Dear design office,

We build equipment to order for police and army bomb squads, one machine per order, about 40 a year. We need a radio-controlled bomb disposal robot with an arm, so that nobody has to walk up to a suspect package. Squads call us when something breaks, so a damaged arm section or drive should be exchangeable without stripping the whole machine.

It must pick up packages up to 250 mm wide, and hold 11 kg at least 1.5 m ahead of its own front end. It should cover open ground at 4.5 km/h and climb stairs of up to 35° with 180 mm risers. In normal trim it has to pass an 800 mm door. For train and aircraft aisles of 500 mm, parts may be taken off first.

The operator needs a view from at least 1.5 m above the floor. In our van everything rigid must stay below 1.5 m; whip aerials may bend. Mass must stay under 300 kg for the ramps. It works outdoors in rain and mud, for two hours on one charge.

If the radio link drops, or someone presses a stop button on the robot, the drives must stop and the machine must hold its position, on a stair or with the arm stretched out.

These things are fixed:
- Power comes from BB-2590 packs, which the squads already stock: 112 x 62 x 127 mm, 28.8 V, 10 Ah, 10 A each.
- The disruptor's bracket is 27 mm wide and hangs on two 6.35 mm pins, 89 mm apart. It is fired over the robot's link, on two circuits.
- Lamps and sights clip to a MIL-STD-1913 rail.

Please tell us plainly where you fall short.

Regards

## Design

## What stairs and a stretched arm ask for

I allow 250 kg for the robot.

- **Stairs:** with 11 kg aboard, 35° needs 261 × 9.81 × sin 35° = 1,470 N of pull. Stair noses lie 180 / sin 35° = 314 mm apart.
- **Arm:** its links reach 2.09 m from shoulder to load. The load asks 11 × 9.81 × 2.09 = 225 N m; the arm's own weight, about 50 kg, adds an estimated 485. The shoulder must hold 710 N m.

| Choice | Option | Result |
|---|---|---|
| Running gear | Four wheels | A 360 mm tyre meets a 180 mm riser at axle height: no climb |
| | Fixed long tracks | 1.5 m long even on a landing |
| | **Short tracks, four swinging track arms, removable wheels** | Long on stairs, short elsewhere |
| Shoulder drive | Linear actuator on a 100 mm lever | 7.1 kN at best, twice that 60° away; no half turn |
| | **Motor on the joint's axis** | 180° of swing, wires inside |

With its track arms swung down 2°, so that their undersides lie level, the robot stands on about 1,228 mm between tip centres, nearly four stair pitches. The wheels reach 28 mm below the tracks, so they come off for stairs.

## Four motors in two axles

Each axle has two fixed hollow cans. One holds a travel gearmotor, the other the gearmotor that swings both track arms of that axle. The front axle drives the right side, the rear axle the left, and the main tracks couple the wheels. Both axles are thus alike, turned end for end, but for a cross bar between the rear track arms, and longer screws with lock nuts in their tip sprockets.

Travel gives 2.6 N m × 64 × 0.9 = 150 N m per side. At the track's 136 mm pitch radius the stair needs 1,470 × 0.136 / 2 = 100 N m, or 111 should the robot come out at 280 kg.

## The track arms are also outriggers

On its wheels alone the robot would tip. Arm and load press down with 710 + 61 × 9.81 × 0.188 = 822 N m about the front axle; the other 200 kg, centred near the middle, hold back 377. With the front track arms lowered, the tipping line moves to 0.61 m ahead of the middle: about 570 N m against 1,200. The swing drive then holds 445 of its 950 N m, or about 750 if it lifts the front wheels clear. The controller refuses to stretch the arm ahead until the swing sensor shows these track arms down, and to raise them while it is out. It counts the arm as out when arm and 11 kg press down with over 250 N m about the front axle, two thirds of those 377.

## One motor for six arm joints

Every joint uses the same 70 mm frameless motor of 1.25 N m, with brake, encoders and driver board. The gears and the motor housings that fit them change. Efficiencies are taken as 0.95 × 0.72.

| Joint | Reduction | Needed, N m | Motor gives | Joint rating |
|---|---|---|---|---|
| Turret | 5 × 160 | 373 on a 29° cross slope | 680 | 380 |
| Shoulder | 8 × 160 | 710 | 1,090 | 750 |
| Elbow | 5 × 160 | 428 (estimate) | 680 | 586 |
| Forearm roll, wrist | 5 × 100 | 171 (estimate) | 430 | 178 |
| Gripper roll | 5 × 50 | 32, load 0.3 m off axis | 210 | 40 |

A 5:1 first stage would leave the shoulder at 680 N m, too little, so it alone gets 8:1. Shoulder, turret, forearm roll and wrist stay only 2 to 5% under their ratings, on an estimated arm weight. Before release the arm has to be weighed with its stronger grip motor; if it is heavier, these joints need larger gear sets or a shorter reach. Tolerance rings in the pitch joints slip at 1,100, 800 and 350 N m. The output encoders sit beyond them, so a slip loses no angle.

The 135/129 mm upper tube sees 710 N m / 40,200 mm³ = 18 MPa. The turret's ten retainer screws, on a 142 mm circle, see up to 4 × 770 / (10 × 0.142) = 2.2 kN; they are M5 of class 12.9. The shoulder's two bearings stand 108 mm apart, so the stretched arm on a 29° cross slope puts 710 × sin 29° / 0.108 = 3.2 kN on each, besides 0.3 kN of weight.

## A grip that holds without power

A self-locking screw pulls a nut with 2,700 N; the nut swings two cranks, and parallel links carry the fingers. They open to 280 mm. Grip is weakest when shut: 2,700 × 15.9 / (2 × 112) = 190 N per finger before friction. Holding 11 kg on rubber at 0.5 friction takes 108 N. On a thin handle that is 1.8 times at best, where a friction grip should have 2, and wet or muddy pads hold less on any package. The grip motor must pull harder, by how much a test with wet pads has to show; its extra weight falls on the wrist, which has little to spare.

## High view, low van

A fixed mast high enough to see from would not go into the van. Two sliding stages move the camera 400 mm. A strut pushes the inner stage out of the middle one, and a rope lifts the middle one by as much. The rope carries about 80 N, so the strut needs under 160 of its 300 N, plus the guides' friction, which is to be measured.

## Current, wires and stopping

Both travel motors draw 80 A at full load and the arm is held to 9 A; nine packs give 2.6 kWh and 90 A, to which the controller holds the whole robot. One bus runs from board to board through the joints' axes, with no harness outside the arm. The stop button and the controller can each open the contactor that feeds the drives; spring brakes then close.

## Making forty a year

Forty sets do not repay casting tools, so most pieces are cut from stock.

| Pieces | Material | Process | Effect on shape |
|---|---|---|---|
| Deck, side frames, floor | 6061 | Milled | Pockets worked from one face |
| Axle cans, housings, track drums | 6061 | Turned; cans and drums also milled | Round, seats on one axis |
| Arm drums, ears | 6061 | Milled | Bores worked from the faces |
| Arm tubes | 6061 | Turned; the last one also milled | Thick wall where screws enter an end face |
| Tip carriers, roller posts, fingers | 7075 | Milled | Corners with cutter radii |
| Seal wear rings | 420 stainless | Turned, hardened, ground | Short rings with a lead-in cone |
| Tracks | Natural rubber on aramid cords | Pressed in a two-plate mould | Tapered lugs and cleats |
| Mast tubes | 6063 | Sawn stock, drilled; the outer one also slotted | Standard squares |
| Radio box, battery cover | 5052 | Laser cut, bent; the radio box also welded | 2 mm sheet |

Motors, gear sets, bearings, seals, wheels, cameras, radio and connectors are bought.

## Assembly and exchange

1. Fit the electrics to the open floor, then close the hull with bulkheads, side frames and deck.
2. Set in the axle housings; push the cans in from outside, two of them with the swing motors inside. Add track wheels, travel motors, tracks, rollers and wheels.
3. Fit hatch, turret, packs, mast and radio.
4. Build the arm outward, threading the bus; close its caps last.

The wrist comes off with six screws and one plug pair. The turret joint comes off at a clamp ring.

## Check against the brief

| Target | Verdict |
|---|---|
| 11 kg, 1.5 m ahead | Missed as drawn: the grip is too weak. Reach to be tested: 1.7 m by calculation, front track arms down, load centred at the pads' front end |
| 250 mm package | Met: 280 mm |
| 4.5 km/h | To be tested: full torque ends at 3.9 km/h; above that the driver weakens the field |
| 35° stairs | Missed as yet: the arm's reaches on slopes aren't set. Torque met; grip and balance to be tested |
| 800 mm door | Met: 700 mm |
| 500 mm aisle | Met at 454 mm, but only with the stub axles unscrewed too, 16 screws |
| View from 1.5 m | Met: 1.67 m |
| Van, 1.5 m | Met: 1.34 m, mast down, aerial folded |
| Under 300 kg | Allowance 250 kg; the pieces add up nearer 280: to be weighed |
| Two hours | To be tested: allows 1.3 kW on average |
| Rain and mud | To be tested: lip seals, O-rings, gaskets |
| Stop and hold | To be tested; camera pan and tilt have no brakes, and need them unless their gears prove to hold the head |
| Packs, rail | Both fit; at full load each pack gives its whole 10 A, so even sharing is to be tested |
| Disruptor | Bracket fits a 28 mm slot on two pins; a key takes the recoil; recoil and both firing circuits to be tested |
| Exchangeable sections | Met at wrist and turret. Slower elsewhere: other arm joints need the bus unthreaded until they get plug pairs too, and a swing motor needs its corner's tracks off; whether that is quick enough for the squads is to be asked |

Weak spots that stay open:

- With the wheels off, the stubs still span 626 mm; I have to ask whether the squads have time for their 16 screws.
- The wrist has only 4% of torque in hand: a full load centred more than about 60 mm ahead of the pads exceeds its rating.
- The turret's 20°/s is its motor's no-load speed; that under load has to be measured.
- On a 35° stair, the stretched and loaded arm turned to the side would ask 770 × sin 35° = 440 N m of the turret, above its 380: there it must stay in line. Both axle drivers have a tilt sensor built in. Beyond 29°, where the turret is asked for 373 N m, the controller stops the tracks until the arm is in line, and then holds the turret there. On gentler slopes too it must lower the 250 N m above which the arm counts as out, and shorten the side reaches given below and the reach ahead, which could tip the robot forward on its way down; how far, on each slope, has to be worked out from the weight and centre of gravity of the finished robot.
- To the side, the controller keeps the full load within an estimated 1.6 m of the turret on wheels and 1.1 m on tracks. It can't sense the wheels, so they may be changed only with the isolator off, and after each start the shorter reach applies until the operator confirms that they are on.
- The squeeze of the radio box's gasket is unproven: a spray test must show that it seals, or the lid needs more screws.

The model that follows doesn't yet have the stronger grip motor, and the controller doesn't yet have its reaches for slopes. Both hold up release: without them the robot could drop a live package or fall over.

design.py (build123d, millimetres) builds the pieces and their assembly, and ends with product, the parts list, where each made piece names the folder of its shop programs. Its other words: bodies: what moves as one, the first standing still; joins: how the copies of a body hold; joints: a tree, each at 0 in the pose drawn; loops: pins that close a linkage; couples: gears, screws, belts and cables; rolls: how it runs on the floor; cables: drawn only; order: each copy with the way it comes from, and how far; show: about six seconds of the product at work; along: threaded on before the wire is fixed; yearly: how many are made in a year; spec: the ratings, loads, sizes and flows of such a product; drives: what moves each axis; tools: tool points with their payload; harnesses: wires and cables with their ends, holds and runs, cut to length. Part 1 of 7:

FILE: design.py
"""Tracked bomb disposal robot: four articulators, four quick-release wheels, a six-axis arm with a gripper, a camera mast and a radio."""
import math
from collections import defaultdict, namedtuple
from contextlib import contextmanager

from build123d import *


# Screws, by thread: pitch, clearance hole, cap head, counterbore, button head
Thread = namedtuple("Thread", "pitch clear head bore button")
THREADS = {2: Thread(0.4, 2.4, 3.8, 4.4, 3.5), 3: Thread(0.5, 3.4, 5.5, 6.5, 5.7), 4: Thread(0.7, 4.5, 7, 8.5, 7.6), 5: Thread(0.8, 5.5, 8.5, 10.5, 9.5), 6: Thread(1, 6.6, 10, 11.5, 10.5),
           8: Thread(1.25, 9, 13, 15, 14), 10: Thread(1.5, 11, 16, 18, 17.5)}
CAP, BUTTON, SUNK, HEX, SET = "ISO4762", "ISO7380", "ISO10642", "ISO4017", "ISO4026"
CLINCH_HOLE = 5.4  # for an M4 clinch nut
SUNK_HEAD = 2.24  # ISO 10642: head diameter over thread diameter
PLAY, TIGHT, BOND = 0.06, 0.03, 0.1  # a spigot's clearance, a press fit's interference, the gap for retaining compound
SNUG = 0.04  # the clearance of a sliding seat that has to run true
LEAD = -0.5  # lead-in chamfer; in an outline a negative corner is a chamfer, a positive one a radius
DOWEL_D, DOWEL_L = 6.35, 16  # 1/4 inch dowel
DOWEL_ROOM, FLANGE_DOWEL_ROOM = 2, 1  # under a dowel's end; less in a flange, which keeps a floor under the drill's point
UP, DOWN = (0, 0, 1), (0, 0, -1)
CUT = Mode.SUBTRACT

# Bearings and lip seals
class Ring(namedtuple("Ring", "bore od width")):
    """Its seat and its journal are gauged to IT5, and take retaining compound as well."""
    seat = property(lambda ring: ring.od - (0.04 if ring.od > 80 else 0.02))
    journal = property(lambda ring: ring.bore + (0.02 if ring.bore > 50 else 0.01))


SLIM_140, SEAL_144 = Ring(140, 156, 8), Ring(144, 156, 4)  # shoulder
SLIM_130, SEAL_134 = Ring(130, 146, 8), Ring(134, 146, 4)  # axles, elbow
SLIM_110, SEAL_114 = Ring(110, 126, 8), Ring(114, 126, 4)  # wrist pitch
CROSSED, SEAL_95 = Ring(80, 120, 16), Ring(95, 110, 6)  # roll joints
B_6804, B_3004, B_3006, B_3805 = Ring(20, 32, 7), Ring(20, 42, 16), Ring(30, 55, 19), Ring(25, 37, 10)
PAN_SEAL = Ring(38, 48, 4)

# Hull; heights are above the floor
AXLE_X, AXLE_Z = 192, 180
TUB_X, TUB_Y, TUB_Z, TUB_WALL = 98, 121, 82, 12
FRAME_Y, FRAME_TOP, FRAME_X, FRAME_R = 136, 325, 205, 88
DECK_REAR, DECK_FRONT, DECK_Y, DECK_LOW, DECK_TOP, DECK_WALL, DECK_FLOOR = -240, 190, 104, 268, 335, 14, 4
TURRET_X, NOSE_HALF, NOSE_TOP, NOSE_BORE = 278, 88, 366, 150
NOSE_DUCT_D, NOSE_DUCT_Z = 20, 290
RAIL_X, RAIL_H, RAIL_POCKETS = (-232, 190), 12, ((-216, -180), (-140, -72))
GASKET_FREE, GASKET_T, HATCH_T = 1.2, 1, 8
HATCH_TOP = DECK_TOP + GASKET_T + HATCH_T
HATCH_SPLIT, SILL_HALF, SILL_T, KERB_H = -162, (8, 97), 8, 4
LEAD_Y, LEAD_GROOVE, LEAD_WINDOW_X, LEAD_WALL = 129, 20, (54, 84), 3  # the axle motors' leads run in ducts of the side frames
DUCT_COVER_X, DUCT_COVER_W, DUCT_COVER_SLIDE = (48, 114), 32, 7

# Axles; widths are from the robot's middle plane
HOUSING_D, HOUSING_Y, HOUSING_RIB = 172, 108, (-3, 9)
CAN_Y, CAN_BORE, CAN_FLANGE_D, CAN_FLANGE_T = (94, 196), 106, 168, 6
WEAR_RING_W, WEAR_RING_LEAD = 12, 2
GEARBOX_D, AXLE_MOTOR_D, OUTPUT_D = 105, 88, 70
SWING_GEARBOX_D, SWING_GEARBOX_L, SWING_OUTPUT_D = 129, 58, 90
SWING_PLATE_Y, SWING_PIN_D, SWING_PIN_PCD = (10, 22), 10, 111
TRAVEL_FLANGE_Y = 207

# Tracks
MAIN_R, TIP_R, ROLLER_FLANGE_D, ROLLER_HALF = 133, 116, 100, 22.5
ARM_ROLLER_R, MAIN_ROLLER_R = 25, 37.5  # with these treads each track is 16 pitches of 106.8 long, the pitch of both its sprockets
BELT_W, BELT_T, CLEAT_H, CLEATS, LUGS, LUG_H = 38, 6, 13, 26, 16, 15
LUG_L, LUG_W, LUG_POCKET_L = (40, 26), (18, 14), (41, 30)  # at the lug's root and at its top
CORD_W, CORD_T = 34, 1.6
ARM_TRACK_Y, MAIN_TRACK_Y, SPROCKET_HALF = 159, 201, 21
DRUM_Y, WHEEL_PLATE_T, WHEEL_POCKETS = (149, 211), 11, 8
WHEEL_BEARING_Y = DRUM_Y[0] + 2 * SEAL_134.width + WEAR_RING_LEAD  # behind a dirt seal and a grease seal
ARTICULATOR_L, ARTICULATOR_T, ARTICULATOR_END_R = 422, 10, 58
CARRIER_R, CARRIER_T, CARRIER_PAD_X, CARRIER_PAD_HALF = 45, 7, -57, 30
FRONT_RAISED, REAR_RAISED = 32, 37
ARM_ROLLER, MAIN_ROLLER = (215, 58), (0, 70)
POST_D, SLIDE_HALF, SLIDE_T, SLIDE_END = 30, 20, 8, -45  # a roller's post and the slide at its foot; y runs from the roller's axis
SLIDE_PLAY = 0.15  # under the lips of its guide
TAKE_UP_HALF, TAKE_UP_T, TAKE_UP_TOP, TAKE_UP_BRIDGE = 34, 16, 9, (-77, -65)
TIP_WINDOWS, TIP_WINDOW_R, TIP_CAP_D, TIP_FACE = 7, (75, 99), 56, 19
CAP_DEPTH, CAP_BEAD = 6.5, 0.4
SHOE_H, SHOE_X, SHOE_BOLT_H, ARM_SHOE_HALF, MAIN_SHOE_HALF, BRACKET_T = 32, 222, 62, 112, 92, 6
ARM_BRACKET_HOLES = (-32, 11), (0, 20), (32, 11)  # place, diameter
CROSS_BAR, CROSS_BAR_D = (220, -30), 42

# Wheels
TYRE_D, TYRE_W, TYRE_Y, TYRE_KNOBS, KNOB_H, RIM_D, RIM_HALF, RIM_T = 360, 114, 293, 24, 11, 190, 45, 4
STUB_D, STUB_FLANGE_D, STUB_FLANGE_T, HUB_D = 25, 112, 8, 128
LATCH_PIVOT = (10, 24)

# Motor unit of the six arm joints; z runs from the back of the circular spline to the driver board
MOTOR_D, MOTOR_FLAT, MOTOR_FLANGE, MOTOR_END, END_PLATE_T = 90, 38.5, 6, 50, 7
RING_GEAR_D, RING_GEAR_Z, PLANET_RING, SUN_D = 84, (2, 13), 76, 19
PLANET_TOP, PLANET_STEP_D = 8.5, 13  # the shoulder's planets are stepped: the large wheel meets the sun, the small one the ring
STATOR_D, STATOR_Z, ROTOR_D, ROTOR_BORE = 70, (26, 48), 42, 30
MOTOR_BEARING_Z, BALL_ROW, END_PLATE_PILOT = (16, 48), Ring(23.8, 29.5, 3.5), 1.5
WAVE_WASHER, WAVE_WASHER_GAP = Ring(28, 31.6, 0.8), 0.6  # drawn flat
BRAKE_D, BRAKE_H = 52, 13
STANDOFF_H, STANDOFF_STUD, BOARD_D, BOARD_T, BOARD_HOLE = 21, 12, 88, 1.6, 17
BRAKE_Z = MOTOR_END + END_PLATE_T
BOARD_Z = BRAKE_Z + STANDOFF_H
PHASE_ANGLE, BRAKE_ANGLE, PHASE_R, NOTCH_R = 120, 240, 30, 35  # where the leads come up
SENSOR_H, SENSOR_AIR = 0.9, 0.5  # the encoder chip's DFN package, and the air between it and its disc
ENCODER_D, ENCODER_T, ENCODER_GAP, ENCODER_TRACK_R = 34.5, 3, SENSOR_H + SENSOR_AIR, 13.5
SHAFT_Z, SHAFT_BORE = (10, BOARD_Z - ENCODER_GAP), 15
ENCODER_BORE, OUTPUT_DISC_Z, SHAFT_STEP_D, SHAFT_STEP_Z = 20, BOARD_Z + BOARD_T + ENCODER_GAP, 17.5, 68.5
CONDUIT_D, CONDUIT_BORE, CONDUIT_Z = 14, 12, (-60, OUTPUT_DISC_Z + 8)
BRIDGE_H, TALL_BRIDGE_H, BUSH = 15, 60, Ring(4.8, 9, 5)  # over a board, and the bush in which the bus is clamped
HUB_NOSE_D, HUB_NOSE_Z = 20, -22

# Strain-wave sets; name is that of the made pieces that fit them, kind that of their own parts, first the ratio of the planetary stage before them
Gear = namedtuple("Gear", "name od length cup spline_t pcd screws screw screw_l boss boss_t boss_pcd boss_screws boss_screw kind ratio first")
HEAVY = Gear("Heavy", 155, 58, 115, 28, 138, 16, 6, 45, 72, 7, 54, 8, 10, "Heavy", 160, 8)
LARGE = Gear("Large", 135, 54, 102, 24, 120, 16, 6, 40, 64, 6, 50, 6, 10, "Large", 160, 5)
SMALL = Gear("Small", 110, 45, 82, 20, 100, 8, 5, 35, 54, 5, 40, 6, 8, "Small", 100, 5)
QUICK = SMALL._replace(kind="Quick", ratio=50)
BOSS_BORE = 26
CAM_BORE, CAM_FLATS, CAM_FLAT_PLAY, CAM_Z = 26, 23, 0.2, (-17, -1.5)  # the wave generator's hub
CIRCLIP, CIRCLIP_GROOVE_W, CIRCLIP_MARGIN = Ring(24.9, 31.1, 1.2), 1.3, 1.7  # DIN 471, 26 x 1.2
CIRCLIP_Z = CAM_Z[0] - CIRCLIP_GROOVE_W

# Pitch joints: drum diameter and half width, ear faces, bearing and seal, where the flexspline's boss lies, bores of the two ears, the conduit's foot
# swell: what the clutch ring's pressure adds to the diameter of the journal round it
Pitch = namedtuple("Pitch", "gear od half ear bearing seal boss_at clutch idler_bore conduit swell")
SHOULDER_PITCH = Pitch(HEAVY, 166, 62, (63, 83), SLIM_140, SEAL_144, 48, 110, 110, -86, 0.14)
BIG_PITCH = SHOULDER_PITCH._replace(gear=LARGE, od=160, bearing=SLIM_130, seal=SEAL_134, clutch=90, swell=0.09)
WRIST_PITCH = Pitch(SMALL, 136, 46, (47, 67), SLIM_110, SEAL_114, 48, 64, 100, -74, 0)
CLUTCH_T, CLUTCH_W, HUB_T = 1.5, 16, 19
EAR_WEB_T, EAR_BOSS_D, EAR_RECESS_D = 3, 26, 100
COVER_T, CHANNEL_H, DOME_D, DOME_TOP, WRIST_CAP_H, O_CORD = 7, 10, 130, 128, 52, 2
DOME_FLANGE_T, DOME_RING_Z, DOME_GROOVE_W = 2, 5, 2.7
O_LEAD_L, O_LEAD_ANGLE = 1.8, 18  # ISO 3601-2: the cone by which a cover passes over its dome's O-ring
SEALING_WASHER = Ring(4.1, 7, 1)  # the wrist caps' screws lie inside their O-rings
EAR_GROOVE_W, EAR_GROOVE_DEPTH, FORK_DUCT_D = 16, 13, 20

# Roll joints; z runs outward from the flexspline's boss
ROLL_BEARING_Z = 6
ROLL_FACE = ROLL_BEARING_Z + CROSSED.width
NIP = 0.2  # housing and output pilot stop this short, so that the screws clamp the bearing's rings
HOUSING_FACE = ROLL_FACE - NIP
TURRET_D, TURRET_SPLIT, TURRET_HUB_Z, TURRET_TOP, TURRET_FLANGE_T, TURRET_SPIGOT = 168, 431, 444, 490, 14, 146
ROLL_RECESS_D, ROLL_RECESS_Z = 136, (-9, 2)  # saves weight
RETAINER_T, FORE_RETAINER_T, TURRET_CLAMP_LUG = 12, 24, 98

SHOULDER_X, SHOULDER_Z = 380, 636
SHOULDER_ANGLE, ELBOW_ANGLE, WRIST_ANGLE = 159, -157, -32
UPPER_L, UPPER_TUBE_OFFSET, ELBOW_OFFSET = 492, 12, -75
FORE_L, FORE_OFFSET = 659, 73
TUBE_D, TUBE_PILOT, TUBE_BORE, LAST_TUBE_BORE, TUBE_END = 135, 110, 129, 125, 16
FLANGE_W, FLANGE_H, FLANGE_T, FLANGE_ROUND, NECK_PILOT, ADAPTER_BORE = 124, 134, 12, 174, 100, 92
SHOULDER_NECK, ELBOW_NECK, WRIST_NECK = 110, 95, 88
LONG_ADAPTER, SHORT_ADAPTER = 60, 46
UPPER_TUBE_L, FORE_TUBE_L, LAST_TUBE_L = 178, 179, 334
ELBOW_BLOCK_L = 34
FORE_ROLL_X, FORE_ROLL_D, SLEEVE_L = 401, 152, 47
CLAMP_X, CLAMP_HALF, CLAMP_BORE, CLAMP_D, CLAMP_LIP, WRIST_PIN_D = 469, 18, 130, 154, 136, 3
WRIST_EAR_L, WRIST_BLOCK_HALF, WRIST_BLOCK_FLOOR, WRIST_DUCT_Z = 104, 62, 8, 56
WRIST_BLOCK_NECK, WRIST_POCKET_R = 35, 6.2
WRIST_BLOCK_L = FORE_L - WRIST_EAR_L - CLAMP_X
GRIP_ROLL_X, COLLAR_D = 504, 146
SIDE_FLAT = 66.5  # the flat under the rail

# Gripper; x runs from the back of its body to the fingertips
HAND_D, HAND_END, HAND_FLANGE_T = 130, 102, 15
BODY_L, BODY_HALF, BODY_Z, LID_T = 108, 68, 30, 10
DRIVE_PIVOT, IDLER_SHIFT = (70, 38), (-15, 21)
LINK_L, LINK_T, LINK_GAP, LINK_SQUARE, LINK_SHUT, LINK_SWING = 115, 5, 0.5, 8, -13, 97
CRANK_R, CRANK_Z, CRANK_SQUARE, CRANK_SHAFT_D = 24, (9, 19), 11, 14
BODY_WELL_X = (5, 99)  # saves weight
NUT_HALF, LEAD_SCREW_D = (10, 27, 8), 10
FINGER_L, PAD_X, PAD_T = 194, (52, 122), 5

# Accessory housing, rail and clevises on the last link; x runs from the wrist's axis
POD_X, POD_Y, POD_HALF, POD_WALL, POD_DUCT_X = (142, 392), (59, 120), 36, 5, 262
POD_ROOF, POD_ROOF_T, POD_RIB_X = POD_Y[1] - 3, 4.5, (303, 388)
POD_GASKET_FREE, POD_GASKET_T, POD_GASKET_ANGLE, POD_WASHER = 2, 1.4, (62, 53), Ring(5.1, 9, 1)  # the angles are those of its rim and its opening
POD_COVE_R = TUBE_D / 2 + POD_GASKET_T
POST_X, POST_Y, SOCKET_X, MODULE_X = (159, 186, 213), 85, (172, 228), (310, 373)
RAIL_SPAN, RAIL_W, RAIL_HIGH, RAIL_PITCH, RAIL_SLOT = (139, 313), 21.2, 9.4, 10, 5.2  # MIL-STD-1913
CLEVIS_X, CLEVIS_HALF, CLEVIS_H, LOCK_PIN_D, LOCK_PIN_Z = (340, 429), (19, 33), 22, 6.35, 13
SADDLE_X, SADDLE_HALF, SADDLE_T, SADDLE_ANGLE = (319, 450), 48, 4, 32
KEY, KEY_Z, BAND_X = (14, 9, 36), 62, (323, 349)  # DIN 6885 A, across the tube where its wall is thick

# Mast; x runs from its axis, heights are above the floor
MAST_X = -209
MAST_BASE_X, MAST_BASE_HALF, MAST_BASE_WALL, MAST_BASE_TOP, MAST_FOOT_TOP = (-29, 41), 60, 10, 502, 518
Stage = namedtuple("Stage", "size wall low top")
OUTER_STAGE, MIDDLE_STAGE, INNER_STAGE = Stage(60, 3, MAST_FOOT_TOP, 899), Stage(50, 3, 662, 1066), Stage(40, 5, 860, 1312)
MAST_CORNER, MAST_SLOT_W, GUIDE_L = 4, 25, 25
STAGE_TRAVEL = (-120, 80)  # of each stage in the one round it: the camera goes 400 in all
STRUT_FOOT_Z = (664, 730)
ROPE_D, ROPE_Y, SHEAVE, SHEAVE_R, SHEAVE_Z = 1.2, -32.8, Ring(8.5, 21, 4.4), 9.5, 718  # behind the strut
LEAD_PORT_D, LEAD_PORT_Z, POLE_PORT_D = 14, 1265, 11
GUIDE_PLAY, GUIDE_BOND, NUT_PLATE_T, BUNG_D, BUNG_L = 0.5, 0.2, 5, 36, 14
STRUT_Y, STRUT_ROD_D, STRUT_D, STRUT_Z = -48, 16, 20, (692, 848, 1229)
STRUT_MOTOR_L = 100
PAN_BOX_X, PAN_BOX_HALF, PAN_BOX_Z, PAN_BOX_WALL, PAN_LID_T, PAN_COLLAR_H = (-41, 72), 58, (1316, 1398), 7, 6, 20
NECK_D, NECK_Z, HEAD_FOOT_T = 54, (1405, 1434), 10
PAN_SLOT_Z = (1358, 1382)

# Camera head; from the tilt axis
TILT_X, TILT_Z, CAMERA_R, CAMERA_Z = -150, 1511, 64, (-41, 35)
HEAD_BACK, HEAD_SIDE, HEAD_PLATE_Z, BELT_COVER_TOP = -148, -45, (36, 48), 72
TILT_MOTOR_AT, PULLEY_D, HEAD_DUCT = (-92, -3), (19, 57), (-82, -26)
BELT_COVER = ((0, 0, 54), (-86, -3, 38))

# Radio box and aerials
RADIO_X, RADIO_Z, RADIO_W, RADIO_H, RADIO_DEPTH, RADIO_LID_H, SHEET_T = -373, 570, 206, 236, 105, 20, 2
RADIO_ARM_Z, RADIO_TONGUE_T, RADIO_PIN_AT = (466, 486), 8, (-308, -38)
SHORT_WHIP_AT, LONG_WHIP_AT, COAX_PORT_AT, RADIO_GLAND_AT = (-425, -62), (-425, 22), (-412, 60), (-402, -78)
SPEAKER_AT = (-425, 30)  # under the box
POLE_AT, POLE_D, POLE_WALL, POLE_Z, POLE_POST_X, POLE_POST_Y, POLE_POST_TOP = (-503, 86), 26, 2, (816, 1243), (-440, -398), (78, 98), 808
HINGE_AT, HINGE_T, AERIAL_LEAN, AERIAL_TUBE = (-562, 1254), 12, 113, (22, 226)
RADIO_PLATE_HALF, RADIO_PLATE_T, RADIO_BEAM_H = 98, 6, 24
POLE_PORTS, AERIAL_PORTS = ((66, 270), (320, 180)), ((66, 90), (180, 225))
HINGE_PIN_D, HINGE_PIN_R, AERIAL_STOPS = 4, 8, (90, 180)

# Batteries and electrics
PACK, PACK_PITCH, PACKS_X = (112, 62, 127), (113, 65.5), 14  # BB-2590
PACK_SOCKET_X = 15  # toward one end of the pack
PLUGS_X = PACKS_X + PACK_SOCKET_X
FOAM_FREE, FOAM_T = 5, 3.5  # battery pad and radio gasket
BATTERY_COVER_X, BATTERY_COVER_W, BATTERY_COVER_H, COVER_LATCH_X = (-165, 170), 200, 113, 20
PANEL_HOLE, PACK_PLUG_D, ISOLATOR_D, ISOLATOR_AT, MAST_PORT = 22.3, 25, 24, (50, 303), (10, 464)
Shell = namedtuple("Shell", "thread hole flat")  # D-shaped cut-outs for jam-nut sockets, MIL-DTL-38999 series III
SHELL_13, SHELL_9, PANEL_T, SPOT_FACE_D = Shell(25, 25.7, 24.3), Shell(17, 17.7, 17), 3, 41
PANEL_THREADS = {25: ("M25", 1, 30), 24: ("M24", 1.5, 30), 22: ("M22", 1, 27), 19.05: ("NMO", 1.058, 24), 17: ("M17", 1, 22), 16: ("M16", 1.5, 20), 7: ("M7", 0.75, 10), 6.35: ("SMA", 0.706, 8)}  # name, pitch, flats of the nut
PANEL_NUT_T = 3
MAST_PANEL_Y = MAST_BASE_HALF - MAST_BASE_WALL + PANEL_T
RADIO_PLUG_AXIS = 33  # from the socket's seat
CONTACT_X, BUS_Z, BUS_T = 6.5, 328, 2
CONTROLLER_HALF, BLOCK_H, BLOCK_PITCH = (50, 55), 30, 24
REGULATOR_HALF, REGULATOR_H = (62, 28), 28

# Finishes, and the units that are drawn in several parts
DULL, DARK, BLACK, GREY, BEIGE = "#9b9793 anodised aluminium", "#5c6065 anodised aluminium", "#17181b anodised aluminium", "#5d6469 paint", "#a99f8a plastic"
HARD = "#55524c hard anodised aluminium"
TRAVEL_MOTOR = "brushless geared motor 28 V 1 kW, 2.6 N m at 37 A and 3700 rpm, with planetary gearbox 64:1, spring brake, Hall sensors and encoder"
SWING_MOTOR = "brushless geared motor 28 V 300 W with planetary gearbox 1500:1, 950 N m, clutch that slips at 1200 N m, spring brake, Hall sensors and encoder"
ARM_MOTOR = "frameless brushless motor 70 x 18, 28 V 270 W, 1.25 N m, 2700 rpm without load"
PLANETARY = "hollow-shaft planetary gear set 5:1 with carrier bearing, ring gear 84 mm with a knurled rim"
STEPPED_PLANETARY = "hollow-shaft planetary gear set 8:1 with stepped planets and carrier bearing, ring gear 84 mm with a knurled rim"
HEAVY_SET, LARGE_SET, SMALL_SET, QUICK_SET = (f"high-torque strain wave component set size {size}, {gear.ratio}:1" for size, gear in ((45, HEAVY), (40, LARGE), (32, SMALL), (32, QUICK)))
ARM_BRAKE = "spring-applied brake 24 V 7 W, 1.3 N m"
SLIP_RING = "capsule slip ring 22 mm, 6 ways of 5 A"
GRIP_MOTOR = "geared motor 28 V 50 W with CAN driver and terminator, thrust bearing and self-locking lead screw M10"
STRUT = "slim linear actuator 24 V 300 N, 200 mm at 8 mm/s, self-locking, with limit switches"
PAN_MOTOR = "hollow-shaft rotary actuator 24 V, 100:1, 5 N m, with multi-turn absolute encoder"
TILT_MOTOR = "geared motor 32 mm, 24 V 6 W, 2 N m, with multi-turn absolute encoder"
WHEEL = "pneumatic wheel: knobbly tyre 14 x 4.5-6 on a steel rim"
TRACK_CORDS = "endless ply of 18 rubberised aramid cords, 1.6 mm, that breaks at 30 kN"
WHEEL_LATCH = "over-centre toggle latch with red grip"

# Wiring but for the radio's cables
CLIP_AXIS, CLIP_BORE, SMALL_CLIP_BORE = 4.5, 5.7, 4
JOINT_SOCKETS = {"J1": (28, 9.5, 90), "J2": (28, -9.5, 90), "J3": (-13, 22.5, 30), "J4": (-14, -24, 330)}  # x, y, turn
CONTROLLER_SOCKETS = {"J1": (24, 44, 0), "J2": (30, 14, 0), "J3": (-30, 14, 0), "J4": (-30, -8, 0), "J5": (-30, 36, 0), "J6": (-6, 46, 0), "J7": (30, -30, 0), "J8": (-30, -30, 0)}


# ---------------------------------------------------------------- Sketches and features

def polar(r, angle, centre=(0, 0)):
    return centre[0] + r * math.cos(math.radians(angle)), centre[1] + r * math.sin(math.radians(angle))


def circle_of(pcd, count, start=0, centre=(0, 0)):
    return [polar(pcd / 2, start + k * 360 / count, centre) for k in range(count)]


def grid(xs, ys):
    return [(x, y) for x in xs for y in ys]


def both(size, middle=0):
    return middle - size, middle + size


def outline(*corners):
    """A sketch through corners (x, y), (x, y, radius) or (x, y, -chamfer)."""
    spots, turns = [Vector(*c[:2]) for c in corners], []
    for k, corner in enumerate(corners):
        here, size = spots[k], corner[2] if len(corner) > 2 else 0
        back, on = (spots[k - 1] - here).normalized(), (spots[(k + 1) % len(spots)] - here).normalized()
        half = math.radians(back.get_angle(on)) / 2
        leg = size / math.tan(half) if size > 0 else -size
        crown = here + (back + on).normalized() * (size / math.sin(half) - size) if size > 0 else None
        turns.append((here + back * leg, crown, here + on * leg))
    return closed(turns)


def closed(turns):
    with BuildSketch() as sketch:
        with BuildLine():
            for (start, crown, end), following in zip(turns, turns[1:] + turns[:1]):
                if (end - start).length > 1e-6:
                    Line(start, end) if crown is None else ThreePointArc(start, crown, end)
                if (following[0] - end).length > 1e-6:
                    Line(end, following[0])
        make_face()
    return sketch.sketch


def headings(circles):
    """For a band laid anticlockwise round circles (x, y, r): its heading as it meets each, and how far it turns there."""
    leaves = [math.degrees(math.atan2(b[1] - a[1], b[0] - a[0]) + math.asin((a[2] - b[2]) / math.dist(a[:2], b[:2]))) for a, b in zip(circles, circles[1:] + circles[:1])]
    return [(leaves[k - 1], (leaves[k] - leaves[k - 1]) % (360 if c[2] >= 0 else -360)) for k, c in enumerate(circles)]


def wrap(*circles):
    """A sketch of arcs and tangents round circles (x, y, r); a negative r is a hollow, 0 a corner."""
    return closed([tuple(Vector(*polar(c[2], meets + turn * part - 90, c)) for part in (0, 0.5, 1)) for c, (meets, turn) in zip(circles, headings(circles))])


def grown(circles, by):
    return tuple((x, y, r + by) for x, y, r in circles)


def rect(xs, ys, corner=0):
    return outline((xs[0], ys[0], corner), (xs[1], ys[0], corner), (xs[1], ys[1], corner), (xs[0], ys[1], corner))


def repeated(shape, places):
    with BuildSketch() as sketch:
        with Locations(*places):
            add(shape)
    return sketch.sketch


def around(shape, count, start=0):
    return repeated(shape, [Rot(0, 0, start + k * 360 / count) for k in range(count)])


def prism(sketch, start, end, plane=Plane.XY, mode=Mode.ADD):
    extrude(plane.offset(min(start, end)) * sketch, amount=abs(end - start), dir=plane.z_dir, mode=mode)


def pocket(sketch, start, end, plane=Plane.XY):
    prism(sketch, start, end, plane, CUT)


def boss(d, start, end, at=((0, 0),), plane=Plane.XY, mode=Mode.ADD):
    with BuildSketch() as sketch:
        with Locations(*at):
            Circle(d / 2)
    prism(sketch.sketch, start, end, plane, mode)


def bore(d, start, end, at=((0, 0),), plane=Plane.XY):
    boss(d, start, end, at, plane, CUT)


def hexagon(flats):
    return outline(*circle_of(flats / math.cos(math.radians(30)), 6))


def turned(*corners, mode=Mode.ADD):
    """Revolves a section with corners (diameter, z), (diameter, z, radius) or (diameter, z, -chamfer) about Z."""
    revolve(Plane.XZ * outline(*[(d / 2, *rest) for d, *rest in corners]), Axis.Z, mode=mode)


def rim_edges(builder, z):
    """The outer edges of the flat faces at height z."""
    return [edge for face in builder.faces().filter_by(Plane.XY) if abs(face.center().Z - z) < 1e-3 for edge in face.outer_wire().edges()]


def side(x, z, angle=0):
    """A frame in the side view: its z points to the robot's right, its x is raised by angle."""
    return Pos(x, 0, z) * Rot(90, 0, 0) * Rot(0, 0, angle)


def seats(spots, level, way=1, plane=Plane.XY):
    """Where screw heads bear; way says to which side of the plane the heads stand."""
    return [plane.location * Pos(x, y, level) * Rot(0 if way > 0 else 180, 0, 0) for x, y in spots]


def radial(d, z, angles):
    return [Rot(0, 0, angle) * Pos(d / 2, 0, z) * Rot(0, 90, 0) for angle in angles]


class Screws(namedtuple("Screws", "kind d length grip seats strong", defaults=[False])):
    """A set of screws, which pass through grip before their thread starts. Both pieces take their holes from it. Strong ones are of class 12.9, the others stainless."""

    def moved(self, frame):
        return self._replace(seats=[frame * seat for seat in self.seats])

    def drill(self, d, top, depth):
        with Locations(*[seat * Pos(0, 0, top - depth / 2) for seat in self.seats]):
            Cylinder(d / 2, depth, mode=CUT)

    def clear(self, sink=0):
        """Clearance holes, countersunk or counterbored from sink above the seat."""
        self.drill(THREADS[self.d].clear, 0, self.grip + 0.3)
        if self.kind == SUNK:
            rim = SUNK_HEAD * self.d / 2
            with Locations(*[seat * Pos(0, 0, (sink - rim) / 2) for seat in self.seats]):
                Cone(0, rim + sink, rim + sink, mode=CUT)
        elif sink:
            self.drill(THREADS[self.d].bore, sink, sink)

    def tap(self, through=0):
        """Threads through a wall of that thickness, or blind with the tap drill's run-out."""
        pitch = THREADS[self.d].pitch
        depth = through or math.ceil(self.length - self.grip + 1.5 * pitch)
        self.drill(self.d, 0.1 - self.grip, depth + 0.1)
        if not through:
            self.drill(round(self.d - pitch, 1), -self.grip, depth + 2 * pitch)


def d_shape(d, across):
    """A circle with one flat."""
    with BuildSketch() as sketch:
        Circle(d / 2)
        with Locations((0, across - d)):
            Rectangle(d + 2, d, mode=Mode.INTERSECT)
    return sketch.sketch


def dowel_holes(places, press, room=DOWEL_ROOM):
    """Reamed holes for dowels whose middles lie in the joint face: tight in one piece, free in the other."""
    with Locations(*places):
        Cylinder((DOWEL_D - 0.02 if press else DOWEL_D + 0.05) / 2, DOWEL_L + 2 * room, mode=CUT)


# Hull
HULL = Pos(0, 0, 0)
FLANK = side(0, AXLE_Z)  # the right side frame; the left one is the same, turned end for end
HALF_TURN, FLIP = Rot(0, 0, 180), Rot(180, 0, 0)
BULKHEAD_X = TUB_X - TUB_WALL / 2
DECK_SCREWS = Screws(CAP, 8, 20, 6, seats(grid((-75, -30, 30, 75), [128]), TUB_Y + 6))
BULKHEAD_SCREWS = Screws(CAP, 6, 20, 8, seats(grid(both(BULKHEAD_X), both(62)), TUB_Y + 8))
FLOOR_SCREWS = Screws(CAP, 6, 20, 8, seats(grid(both(68), [TUB_Z + TUB_WALL / 2 - AXLE_Z]), TUB_Y + 8))
RAIL_SCREWS = Screws(CAP, 5, 16, 6, seats(grid((-170, -60, 60, 170), [0]), 6))
RAIL = Pos(0, -(TUB_Y + FRAME_Y) / 2, FRAME_TOP)
HATCH_SCREWS, MAST_PLATE_SCREWS = (Screws(SUNK, 5, 20, HATCH_T + GASKET_T, seats(grid(xs, both(DECK_Y - 7)), HATCH_TOP)) for xs in (range(-144, 173, 79), (-228, -203, -178)))
TURRET_BASE = Pos(TURRET_X, 0, NOSE_TOP)
TURRET_SCREWS = Screws(CAP, 10, 25, 8, seats(grid(both(74), both(74)), 8))

# Axle corners: z runs outward along the axle
CAN_SCREWS = Screws(CAP, 6, 20, CAN_FLANGE_T, seats(circle_of(152, 8, 22.5), FRAME_Y + CAN_FLANGE_T), strong=True)
CAN_OUTER_SCREWS = Screws(CAP, 6, 16, 6, seats(circle_of(118, 6, 30), CAN_Y[1] + 6), strong=True)
CAN_INNER_SCREWS = Screws(CAP, 6, 70, SWING_GEARBOX_L, seats(circle_of(118, 12, 15), CAN_Y[0] - SWING_GEARBOX_L, -1), strong=True)
SWING_SCREWS = Screws(CAP, 10, 20, 6, seats(circle_of(68, 8), SWING_PLATE_Y[1] - 6, -1), strong=True)
TRAVEL_SCREWS = Screws(CAP, 8, 20, 6, seats(circle_of(50, 4), TRAVEL_FLANGE_Y + 6), strong=True)
WHEEL_FACE = DRUM_Y[1] + WHEEL_PLATE_T
WHEEL_SCREWS = Screws(CAP, 8, 80, 70, seats(circle_of(216, 4, 22.5), DRUM_Y[0] + 70))
STUB_SCREWS = Screws(CAP, 8, 16, STUB_FLANGE_T - 2, seats(circle_of(88, 4, 45), WHEEL_FACE + STUB_FLANGE_T - 2))  # their heads drive the wheel hub
RIM_BOLTS = Screws(HEX, 8, 16, RIM_T, seats(circle_of(110, 4), TYRE_Y + RIM_T))
LATCH = Pos(0, 0, TYRE_Y + RIM_T)
LATCH_SCREWS = Screws(BUTTON, 5, 16, RIM_T + 2, seats(circle_of(72, 4, 45), 2))

# Articulators and shoes
PLATE_Y = HOUSING_Y + ARTICULATOR_T
ARTICULATOR_SCREWS = Screws(SUNK, 6, 20, ARTICULATOR_T, seats(circle_of(159, 8, 22.5), PLATE_Y))
CARRIER_SCREWS = Screws(SUNK, 8, 25, ARTICULATOR_T, seats(grid(both(18, CARRIER_PAD_X), both(30)), HOUSING_Y - ARM_TRACK_Y, -1))
TIP_END_SCREW = Screws(SUNK, 6, 16, 5, seats([(0, 0)], B_3006.width / 2 + 5))
TIP_SCREWS = Screws(CAP, 6, 30, 17, seats(circle_of(118, 6), -B_3006.width / 2 - 4, -1))
REAR_TIP_SCREWS = TIP_SCREWS._replace(length=40)  # these reach through to lock nuts
CROSS_SCREW = Screws(SUNK, 8, 25, ARTICULATOR_T, seats([(0, 0)], PLATE_Y))
ARM_POST_L, MAIN_POST_L = ARM_TRACK_Y - PLATE_Y, MAIN_TRACK_Y - FRAME_Y
ROLLER_WASHER_T = 3
ROLLER_SEAT = B_3004.width / 2 + ROLLER_WASHER_T
ROLLER_SCREW = Screws(CAP, 8, 16, ROLLER_WASHER_T, seats([(0, 0)], ROLLER_SEAT))
TAKE_UP_SCREWS = Screws(CAP, 6, 20, 10, seats(grid(both(27), (0, -ARM_ROLLER[1])), 10), strong=True)
TAKE_UP_DOWELS = seats(grid(both(27), [-ARM_ROLLER[1] / 2]), 0)
JACK_SCREW = Screws(CAP, 8, 100, POST_D / 2 - TAKE_UP_BRIDGE[1], seats([(0, SLIDE_T)], -POST_D / 2, -1, Plane.XZ))
RUN_SLOPE = math.degrees(math.asin((MAIN_R - TIP_R) / ARTICULATOR_L))
ARM_SHOE_BOLTS = Screws(HEX, 8, 35, 26, seats(grid(both(53), [SHOE_BOLT_H]), 26 - ARM_POST_L))
MAIN_SHOE_BOLTS = Screws(HEX, 8, 60, 48, seats(grid(both(22), [SHOE_BOLT_H - 10]), 48 - MAIN_POST_L))
SHOE_SCREWS = Screws(BUTTON, 6, 20, BRACKET_T, seats(grid((-76, 0, 76), [0]), -SHOE_H - BRACKET_T, -1, Plane.XZ))
MAIN_SHOE, MAIN_TAKE_UP = Pos(0, -MAIN_R, MAIN_TRACK_Y), Pos(*MAIN_ROLLER, FRAME_Y)
ARM_TRACK = ((0, 0, MAIN_R), (ARTICULATOR_L, 0, TIP_R), (*ARM_ROLLER, -(ARM_ROLLER_R + CLEAT_H + BELT_T)))
MAIN_TRACK = ((-AXLE_X, 0, MAIN_R), (AXLE_X, 0, MAIN_R), (*MAIN_ROLLER, -(MAIN_ROLLER_R + CLEAT_H + BELT_T)))
ARM_FIRST_CLEAT, MAIN_FIRST_CLEAT = 180 - (FRONT_RAISED + REAR_RAISED) / 2, 180
EVEN_MESH = math.degrees(-AXLE_X / (MAIN_R + BELT_T / 2)) % (360 / WHEEL_POCKETS)  # with a lug midway between the axles, the track wheels stand turned by this much, one each way
WHEEL_MESH = dict(zip(("front", "rear"), both((REAR_RAISED - FRONT_RAISED) / 2, EVEN_MESH)))  # rolled on until the lugs of all four articulators lie alike
ARM_FIRST_LUG, MAIN_FIRST_LUG = ARM_FIRST_CLEAT + EVEN_MESH, MAIN_FIRST_CLEAT - WHEEL_MESH["rear"]


def arm_shoe(hand):
    """The middle of the shoe's sole, on an articulator's lower run."""
    return Rot(0, 0, hand * RUN_SLOPE) * Pos(SHOE_X, -hand * MAIN_R, ARM_TRACK_Y) * Rot(0, 0, 90 - 90 * hand)


def arm_take_up(hand):
    """Where the guide of an articulator's roller lies on the frame."""
    return Pos(ARM_ROLLER[0], hand * ARM_ROLLER[1], PLATE_Y) * Rot(0, 0, 90 - 90 * hand)


def along_track(circles, count, first):
    """Evenly spaced frames on a track's cords, with y pointing inward; the first stands at that angle on the first wheel."""
    cords, legs = grown(circles, BELT_T / 2), []
    for k, (c, (meets, turn)) in enumerate(zip(cords, headings(cords))):
        after = cords[(k + 1) % len(cords)]
        legs.append((c, meets, math.radians(turn) * c[2], math.sqrt(math.dist(c[:2], after[:2]) ** 2 - (c[2] - after[2]) ** 2)))
    length, frames = sum(arc + line for _, _, arc, line in legs), []
    for k in range(count):
        run = (math.radians((first + 90 - legs[0][1]) % 360) * cords[0][2] + k * length / count) % length
        for c, meets, arc, line in legs:
            if 0 <= run < arc + line:
                frames.append(Pos(*c[:2]) * Rot(0, 0, meets + math.degrees(min(run, arc) / c[2])) * Pos(max(run - arc, 0), -c[2]))
            run -= arc + line
    return frames

# Arm frames: x along the link, z along the pitch axis. ALONG turns z along the link.
ALONG = Rot(0, 90, 0)
SHOULDER_FORK = side(SHOULDER_X, SHOULDER_Z)
UPPER = SHOULDER_FORK * Rot(0, 0, SHOULDER_ANGLE)
ELBOW_FORK = UPPER * Pos(UPPER_L, ELBOW_OFFSET)
FORE = ELBOW_FORK * Rot(0, 0, ELBOW_ANGLE)
WRIST_FORK = FORE * Pos(FORE_L, FORE_OFFSET)
LAST = WRIST_FORK * Rot(0, 0, WRIST_ANGLE)
TURRET_ROLL = Pos(TURRET_X, 0, TURRET_HUB_Z) * HALF_TURN
FORE_ROLL = FORE * Pos(FORE_ROLL_X, FORE_OFFSET) * ALONG
GRIP_ROLL = LAST * Pos(GRIP_ROLL_X, 0) * ALONG
ELBOW_BASE = SHOULDER_NECK + LONG_ADAPTER + UPPER_TUBE_L + FLANGE_T - UPPER_L
ELBOW_MIDDLE = UPPER_TUBE_OFFSET - ELBOW_OFFSET
ELBOW_FLANGE = Pos(ELBOW_BASE, ELBOW_MIDDLE) * Rot(0, -90, 0)  # in the elbow fork
FORE_TUBE_END = ELBOW_NECK + SHORT_ADAPTER + FORE_TUBE_L - FORE_ROLL_X  # in the forearm's roll joint
LAST_TUBE = Pos(WRIST_NECK + SHORT_ADAPTER, 0) * ALONG  # in the last link
LAST_TUBE_END = WRIST_NECK + SHORT_ADAPTER + LAST_TUBE_L - GRIP_ROLL_X  # in the gripper's roll joint
WRIST_BLOCK = Pos(CLAMP_X - FORE_L, 0) * ALONG  # in the wrist fork

STANDOFF_SPOTS = circle_of(80, 3, 60)
STANDOFF_STUDS = Screws(CAP, 3, STANDOFF_STUD, END_PLATE_T, seats(STANDOFF_SPOTS, BRAKE_Z))
BOARD_SCREWS = Screws(CAP, 3, 8, BOARD_T, seats(STANDOFF_SPOTS, BOARD_Z + BOARD_T))
BRAKE_SCREWS = Screws(CAP, 3, 16, BRAKE_H - 3, seats(circle_of(44, 3, 60), BRAKE_Z + BRAKE_H - 3))
MOTOR_HUB_SCREWS = Screws(SET, 2, 4, 0, radial(SHAFT_STEP_D - SNUG + 8, SHAFT_STEP_Z + 3, (0, 90)))
OUTPUT_HUB_SCREWS = Screws(SET, 2, 4, 0, radial(CONDUIT_D + 8, CONDUIT_Z[1] - 2.5, (180, 270)))
BRIDGE_SPOTS = STANDOFF_SPOTS[::2]
FLANGE_BRIDGE = Pos(0, 0, CLAMP_X - FORE_ROLL_X - 12)  # in the forearm's roll joint
FLANGE_BRIDGE_SCREWS = Screws(BUTTON, 3, 6, SHEET_T, seats(grid(both(48), [0]), SHEET_T))
CORNER_SCREWS = Screws(CAP, 8, 25, FLANGE_T, seats(grid(both(51), both(56)), FLANGE_T))
FLANGE_DOWEL = [Pos(54, 41)]
FORE_TUBE_SCREWS = Screws(CAP, 4, 16, 6, seats(circle_of(143, 10, 0), FORE_TUBE_END - 6, -1))
LAST_TUBE_SCREWS = Screws(SUNK, 5, 12, (TUBE_D - LAST_TUBE_BORE) / 2 - 0.3, radial(TUBE_D - 0.6, LAST_TUBE_END - 82, (30, 150, 210, 270, 330)))
BLANKING_SCREWS = Screws(BUTTON, 4, 5, 0, [seat for z in (149, 168) for seat in radial(TUBE_D, z, (132, 228))])
UPPER_BLANKING_SCREWS = Screws(BUTTON, 4, 5, 0, [seat for z in (62, 116) for seat in radial(TUBE_D, z, [265])])
CLAMP_SCREWS = Screws(CAP, 4, 16, 7.5, seats(grid(both(73.5), (-11, 0, 11)), -7, -1, Plane.YZ))
WRIST_EAR_SCREWS = Screws(CAP, 8, 30, 14, seats(grid(both(52), [57]), -WRIST_EAR_L - 14, -1, Plane.YZ))
WRIST_EAR_DOWEL = seats([(28, 57)], -WRIST_EAR_L, 1, Plane.YZ)
WRIST_PINS = grid([0], both(62))
WRIST_CAP_SCREWS = Screws(CAP, 4, 30, 22, seats(circle_of(111, 3, 30), WRIST_PITCH.ear[1] + 22))
TURRET_CLAMP_SCREWS = Screws(CAP, 4, 20, 11.5, seats(grid([TURRET_CLAMP_LUG], both(9)), -11, -1, Plane.YZ))
TURRET_DOWEL = [Pos(79, 0, TURRET_SPLIT - TURRET_HUB_Z)]
OUTPUT_DOWEL_SPOTS = circle_of(68, 3, 19)  # they carry a roll joint's torque
HUB_DOWELS, TURRET_TOP_DOWELS = seats(OUTPUT_DOWEL_SPOTS, HUB_T), seats(OUTPUT_DOWEL_SPOTS, TURRET_TOP - TURRET_HUB_Z)
BUMPER_X, BUMPER_FOOT, BUMPER_SEAT = -152, ELBOW_MIDDLE - FLANGE_H / 2, -2
BUMPER_BRACKET_SCREWS = Screws(CAP, 5, 16, 8, seats(grid([-115], both(16)), 8 - BUMPER_FOOT, 1, Plane.XZ))
BUMPER_SCREWS = Screws(CAP, 5, 16, 6, seats(grid([BUMPER_X], both(16)), 6 - BUMPER_SEAT, 1, Plane.XZ))

# Forks of shoulder and elbow: the ear's outline, its screws and dowels, the cover's screws, the way of the wires, the cover's raised channel, and the step on or round it
Fork = namedtuple("Fork", "name size shape screws dowels cover_screws wire_way channel step step_h step_screws")
SHOULDER_EARS = Fork("Shoulder", SHOULDER_PITCH, ((0, 0, 80), (-106, -37, -20), (-144, -63, 6), (-144, -140, 6), (4, -140, 6)),
                     [(-132, -100), (-132, -128), (-48, -128), (-20, -102)], [(-18, -128), (-142, -114)],
                     [*[polar(74, a) for a in (-40, 5, 50, 105, 160)], (-143, -64), (-143, -140), (-70, -140), (3, -139), (30, -98)],
                     [(TURRET_X - SHOULDER_X, -104), (-70, -100), (-26, -36)],
                     [(-148, -134, 5), (-38, -134, 8), (-10, -76, 5), (-44, -66, 5), (-56, -72, 10), (-148, -72, 5)],
                     [(-139, -125, 3), (-73, -125, 3), (-55, -81, 3), (-139, -81, 3)], CHANNEL_H + 4, [(-110, -87), (-110, -119), (-84, -103)])
ELBOW_EARS = Fork("Elbow", BIG_PITCH, ((0, 0, 80), (-104, 142, 12), (-126, 122, 6), (-126, 26, 6), (-102, 0, -20)),
                  grid([-114], (46, 64, 110, 128)), [(-105, 140), (-105, 34)],
                  [*[polar(74, a) for a in (55, 0, -55, -110, -160)], (-124, 28), (-126, 120), (-104, 147), (-60, 123), (-14, 96)],
                  [(-114, ELBOW_MIDDLE), (-70, 80), (-30, 34)],
                  [(-130, 70, 5), (-80, 62, 8), (-62, 41, 5), (-34, 66, 5), (-60, 98, 12), (-130, 106, 5)],
                  [(-128, 50, 4), (-88, 50, 8), (-69, 28, 3), (-52, 54), (-80, 76), (-128, 76)], 4, [])


def spline_screws(gear):
    return Screws(CAP, gear.screw, gear.screw_l, MOTOR_FLANGE + gear.spline_t, seats(circle_of(gear.pcd, gear.screws, 180 / gear.screws), MOTOR_FLANGE), strong=True)

def boss_screws(gear):
    return Screws(CAP, gear.boss_screw, 20, gear.boss_t, seats(circle_of(gear.boss_pcd, gear.boss_screws, 180 / gear.boss_screws), gear.boss_t - gear.length), strong=True)


def pitch_drive(size):
    """The drive's frame in a pitch joint: the motor lies on the robot's left."""
    return Pos(0, 0, size.boss_at - size.gear.length) * FLIP


def roll_drive(gear):
    return Pos(0, 0, -gear.length) * FLIP


def output_screws(length, grip):
    return Screws(CAP, 8, length, grip, seats(circle_of(63, 6), HUB_T + grip), strong=True)


def retainer_screws(pcd, count, thickness):
    return Screws(CAP, 5, 16 if thickness < 20 else 30, thickness - 6, seats(circle_of(pcd, count, 180 / count), ROLL_FACE + thickness - 6))


def tube_screws(length):
    """Through an adapter of that length into the end of a tube."""
    return Screws(CAP, 5, 16, 6, seats(circle_of(122, 12, 15), length - 6, -1))


def ear_screws(fork):
    return Screws(CAP, 8, 25, 11, seats(fork.screws, BIG_PITCH.ear[0] + 11))


def cover_screws(fork):
    return Screws(BUTTON, 3, 12, COVER_T, seats(fork.cover_screws, BIG_PITCH.ear[1] + COVER_T))


def step_screws(fork):
    """They blank the threads for an accessory's bracket."""
    return Screws(BUTTON, 3, 4, 0, seats(fork.step_screws, BIG_PITCH.ear[1] + COVER_T + fork.step_h))


def mirrored(screws):
    """The like screws on the other side of the arm."""
    return screws._replace(seats=[Pos(s.position.X, s.position.Y, -s.position.Z) * FLIP * Rot(*s.orientation) for s in screws.seats])


TURRET_RETAINER_SCREWS, TURRET_OUTPUT_SCREWS = retainer_screws(142, 10, RETAINER_T)._replace(strong=True), output_screws(80, 64)
FORE_RETAINER_SCREWS, FORE_OUTPUT_SCREWS = retainer_screws(141, 12, FORE_RETAINER_T), output_screws(30, 15)
GRIP_RETAINER_SCREWS, GRIP_OUTPUT_SCREWS = retainer_screws(132, 8, RETAINER_T), output_screws(30, 15)

# Gripper and last link
GRIP = LAST * Pos(GRIP_ROLL_X + HAND_END + HAND_FLANGE_T, 0) * Rot(-90, 0, 0)
IDLER_PIVOT = (DRIVE_PIVOT[0] + IDLER_SHIFT[0], DRIVE_PIVOT[1] + IDLER_SHIFT[1])
FINGER_PIVOT = polar(LINK_L, LINK_SHUT, DRIVE_PIVOT)
CRANK_SHUT = -90 - LINK_SWING / 2
CRANK_PIN = polar(CRANK_R, CRANK_SHUT, DRIVE_PIVOT)
NUT_TRAVEL = 2 * (DRIVE_PIVOT[0] - CRANK_PIN[0])
HAND_FLANGE_SCREWS = Screws(CAP, 6, 20, 8, seats([polar(57, a) for a in (55, 125, 235, 305)], HAND_END + 8))
GRIP_MOTOR_SCREWS = Screws(CAP, 4, 20, 13, seats(circle_of(33, 4, 45), HAND_END + 10))
BODY_SCREWS = Screws(CAP, 6, 25, 11, seats([*grid(both(34), [-19]), *grid(both(41), [8])], -11, -1, Plane.YZ))
LID_SCREWS = Screws(SUNK, 4, 20, LID_T, seats([*grid([27], both(43)), *grid([96], both(59))], BODY_Z))
SHAFT_END_SCREWS = Screws(BUTTON, 5, 10, 0, [*seats([(0, 0)], BODY_Z + LINK_GAP + LINK_T), *seats([(0, 0)], -BODY_Z - LINK_GAP - LINK_T, -1)])
POD_SCREWS = Screws(CAP, 5, 60, POD_ROOF - TUBE_D / 2, seats(grid((200, 345), [0]), -POD_ROOF, -1, Plane.XZ))
POD_LID = seats([(0, 0)], -POD_ROOF, -1, Plane.XZ)[0]
POD_LID_SCREWS = Screws(BUTTON, 3, 6, PANEL_T, seats(grid(range(155, 376, 44), both(26)), PANEL_T))
POST_BLANKS = Screws(BUTTON, 4, 8, 2, seats(grid(both(13.5, POST_X[1]), [POST_Y]), POD_HALF + 2))
PANEL_SCREWS = Screws(BUTTON, 3, 6, 2, seats([*grid((190, 250), (66, 108)), *grid([288], (74, 100)), *grid([148], (76, 94))], POD_HALF + 2))
MODULE_SCREWS = Screws(SUNK, 4, 12, POD_WALL, seats(grid((321, 366), (76, 106)), POD_HALF))
GRIP_CAMERA_SCREWS = Screws(BUTTON, 4, 10, 2.5, [*seats([(387, 95)], POD_HALF + 2.5), *seats([(387, 95)], -POD_HALF - 2.5, -1)])
SIDE_RAIL_SCREWS = Screws(CAP, 4, 8, 4, seats(grid((164, 214, 254, 304), [0]), SIDE_FLAT + 4))
SADDLE_TOP = TUBE_D / 2 + SADDLE_T
CLEVIS_FLOOR = 3
SADDLE_SCREWS = Screws(CAP, 5, 12, 5, [ALONG * seat for x in (SADDLE_X[0] + 8, SADDLE_X[1] - 8) for seat in radial(TUBE_D + 10, x, both(SADDLE_ANGLE, 180))])


def pivot_threads(spots, way):
    """For shoulder screws in the top or the bottom face."""
    return Screws(CAP, 6, 9.5, 0, seats(spots, way * BODY_Z, way))

# Mast and head
MAST, HEAD = Pos(MAST_X, 0), side(TILT_X, TILT_Z)
BUNG = MAST * Pos(0, 0, MAST_FOOT_TOP + 22 - BUNG_L)
SHEAVE_PLACE = MAST * side(0, SHEAVE_Z) * Pos(0, 0, -ROPE_Y)
MAST_BASE_SPOTS = grid((-17, 29), both(MAST_BASE_HALF - MAST_BASE_WALL / 2))
MAST_BASE_SCREWS = Screws(SUNK, 5, 20, HATCH_T, seats(MAST_BASE_SPOTS, HATCH_TOP - HATCH_T, -1))
MAST_FOOT_SCREWS = Screws(CAP, 5, 30, MAST_FOOT_TOP - MAST_BASE_TOP, seats(MAST_BASE_SPOTS, MAST_FOOT_TOP))
STRUT_FOOT_SCREW = Screws(SUNK, 5, 16, 8.5, seats([(0, 675)], 30.5, 1, Plane.XZ))
SHEAVE_SCREW = Screws(BUTTON, 5, 20, 13.2, seats([(0, SHEAVE_Z)], 35.2, 1, Plane.XZ))
ROPE_EYE = Ring(4.2, 9, 3)
ROPE_SCREWS = (Screws(BUTTON, 4, 6, ROPE_EYE.width, seats([(-SHEAVE_R, OUTER_STAGE.top - 14)], OUTER_STAGE.size / 2 + ROPE_EYE.width, 1, Plane.XZ)),
               Screws(BUTTON, 4, 10, ROPE_EYE.width, seats([(ROPE_Y, STRUT_Z[2] - 5)], 18 + ROPE_EYE.width, 1, Plane.YZ)))
GUIDE_KNOB = Screws(CAP, 4, 4, 0, seats([(14, MIDDLE_STAGE.top - 13)], -MIDDLE_STAGE.size / 2, -1, Plane.XZ))
MAST_FOOT_BLANKS = Screws(BUTTON, 8, 10, 0, seats(grid([58], both(42)), MAST_FOOT_TOP - 4))
BRACKET = Pos(106, 0, MAST_FOOT_TOP + SHEET_T) * Rot(0, 180, 0)
BRACKET_SCREWS = Screws(BUTTON, 4, 8, SHEET_T, seats(grid([32], (-5, 43)), 0, -1))
STRUT_HEAD_SCREWS = Screws(CAP, 5, 35, 30, seats(grid(both(9), [1238]), 50, 1, Plane.XZ))
STRUT_PINS = Screws(CAP, 4, 35, 28, seats([(STRUT_Y, STRUT_Z[0] + 7), (STRUT_Y, STRUT_Z[2] - 7)], 18, 1, Plane.YZ))
REAR_CLAMP_SCREWS = Screws(CAP, 4, 25, 13.25, seats(grid([15], (1187, 1205)), 11 - STRUT_Y, 1, Plane.XZ))
REAR_CAMERA_STUD = Screws(CAP, 6, 6, 0, seats([(STRUT_Y, 1196)], -19, -1, Plane.YZ))
COLLAR_SCREWS = Screws(SUNK, 5, 30, 24.6, radial(89.2, PAN_BOX_Z[0] - 11, (0, 180)))
PAN_BOX_SCREWS = Screws(CAP, 5, 12, 5, seats(circle_of(72, 4, 45), PAN_BOX_Z[0] + 5))
PAN_LID_SCREWS = Screws(SUNK, 3, 12, PAN_LID_T, seats(grid((PAN_BOX_X[0] + 5.5, PAN_BOX_X[1] - 5.5), both(PAN_BOX_HALF - 5.5)), PAN_BOX_Z[1] + PAN_LID_T))
PAN_MOTOR_SCREWS = Screws(SUNK, 4, 12, PAN_LID_T, seats(circle_of(59, 4, 45), PAN_BOX_Z[1] + PAN_LID_T))
NODE_SCREWS = Screws(SUNK, 4, 12, PAN_LID_T, seats(grid([50], both(30)), PAN_BOX_Z[1] + PAN_LID_T))
PAN_KNOB = Screws(CAP, 4, 4, 0, seats([(-50, PAN_SLOT_Z[1] - 1)], PAN_BOX_X[0], -1, Plane.YZ))
NECK_SCREWS = Screws(CAP, 4, 40, 34, seats(circle_of(27, 3), NECK_Z[1] + 5))
HEAD_FOOT_SCREWS = Screws(SUNK, 4, 16, HEAD_FOOT_T, seats(grid((-68, -52), (-24, 30)), NECK_Z[1], -1))
HEAD_PLATE_SCREWS = Screws(BUTTON, 4, 20, 12, seats([(-143, 22), (-104, 35.5), (-70, 44.5), (-143, -62), (-92, -62.5), (-50, -60)], HEAD_PLATE_Z[1]))
HEAD_EDGE_SCREWS = Screws(BUTTON, 3, 20, 12, seats(grid((-141, -119, -92, -64, -38), [NECK_Z[1] + HEAD_FOOT_T / 2 - TILT_Z]), HEAD_PLATE_Z[1]))
HEAD_PLATE_BLANKS = Screws(BUTTON, 4, 5, 0, seats(grid((-113, -77), [-52]), HEAD_PLATE_Z[1]))
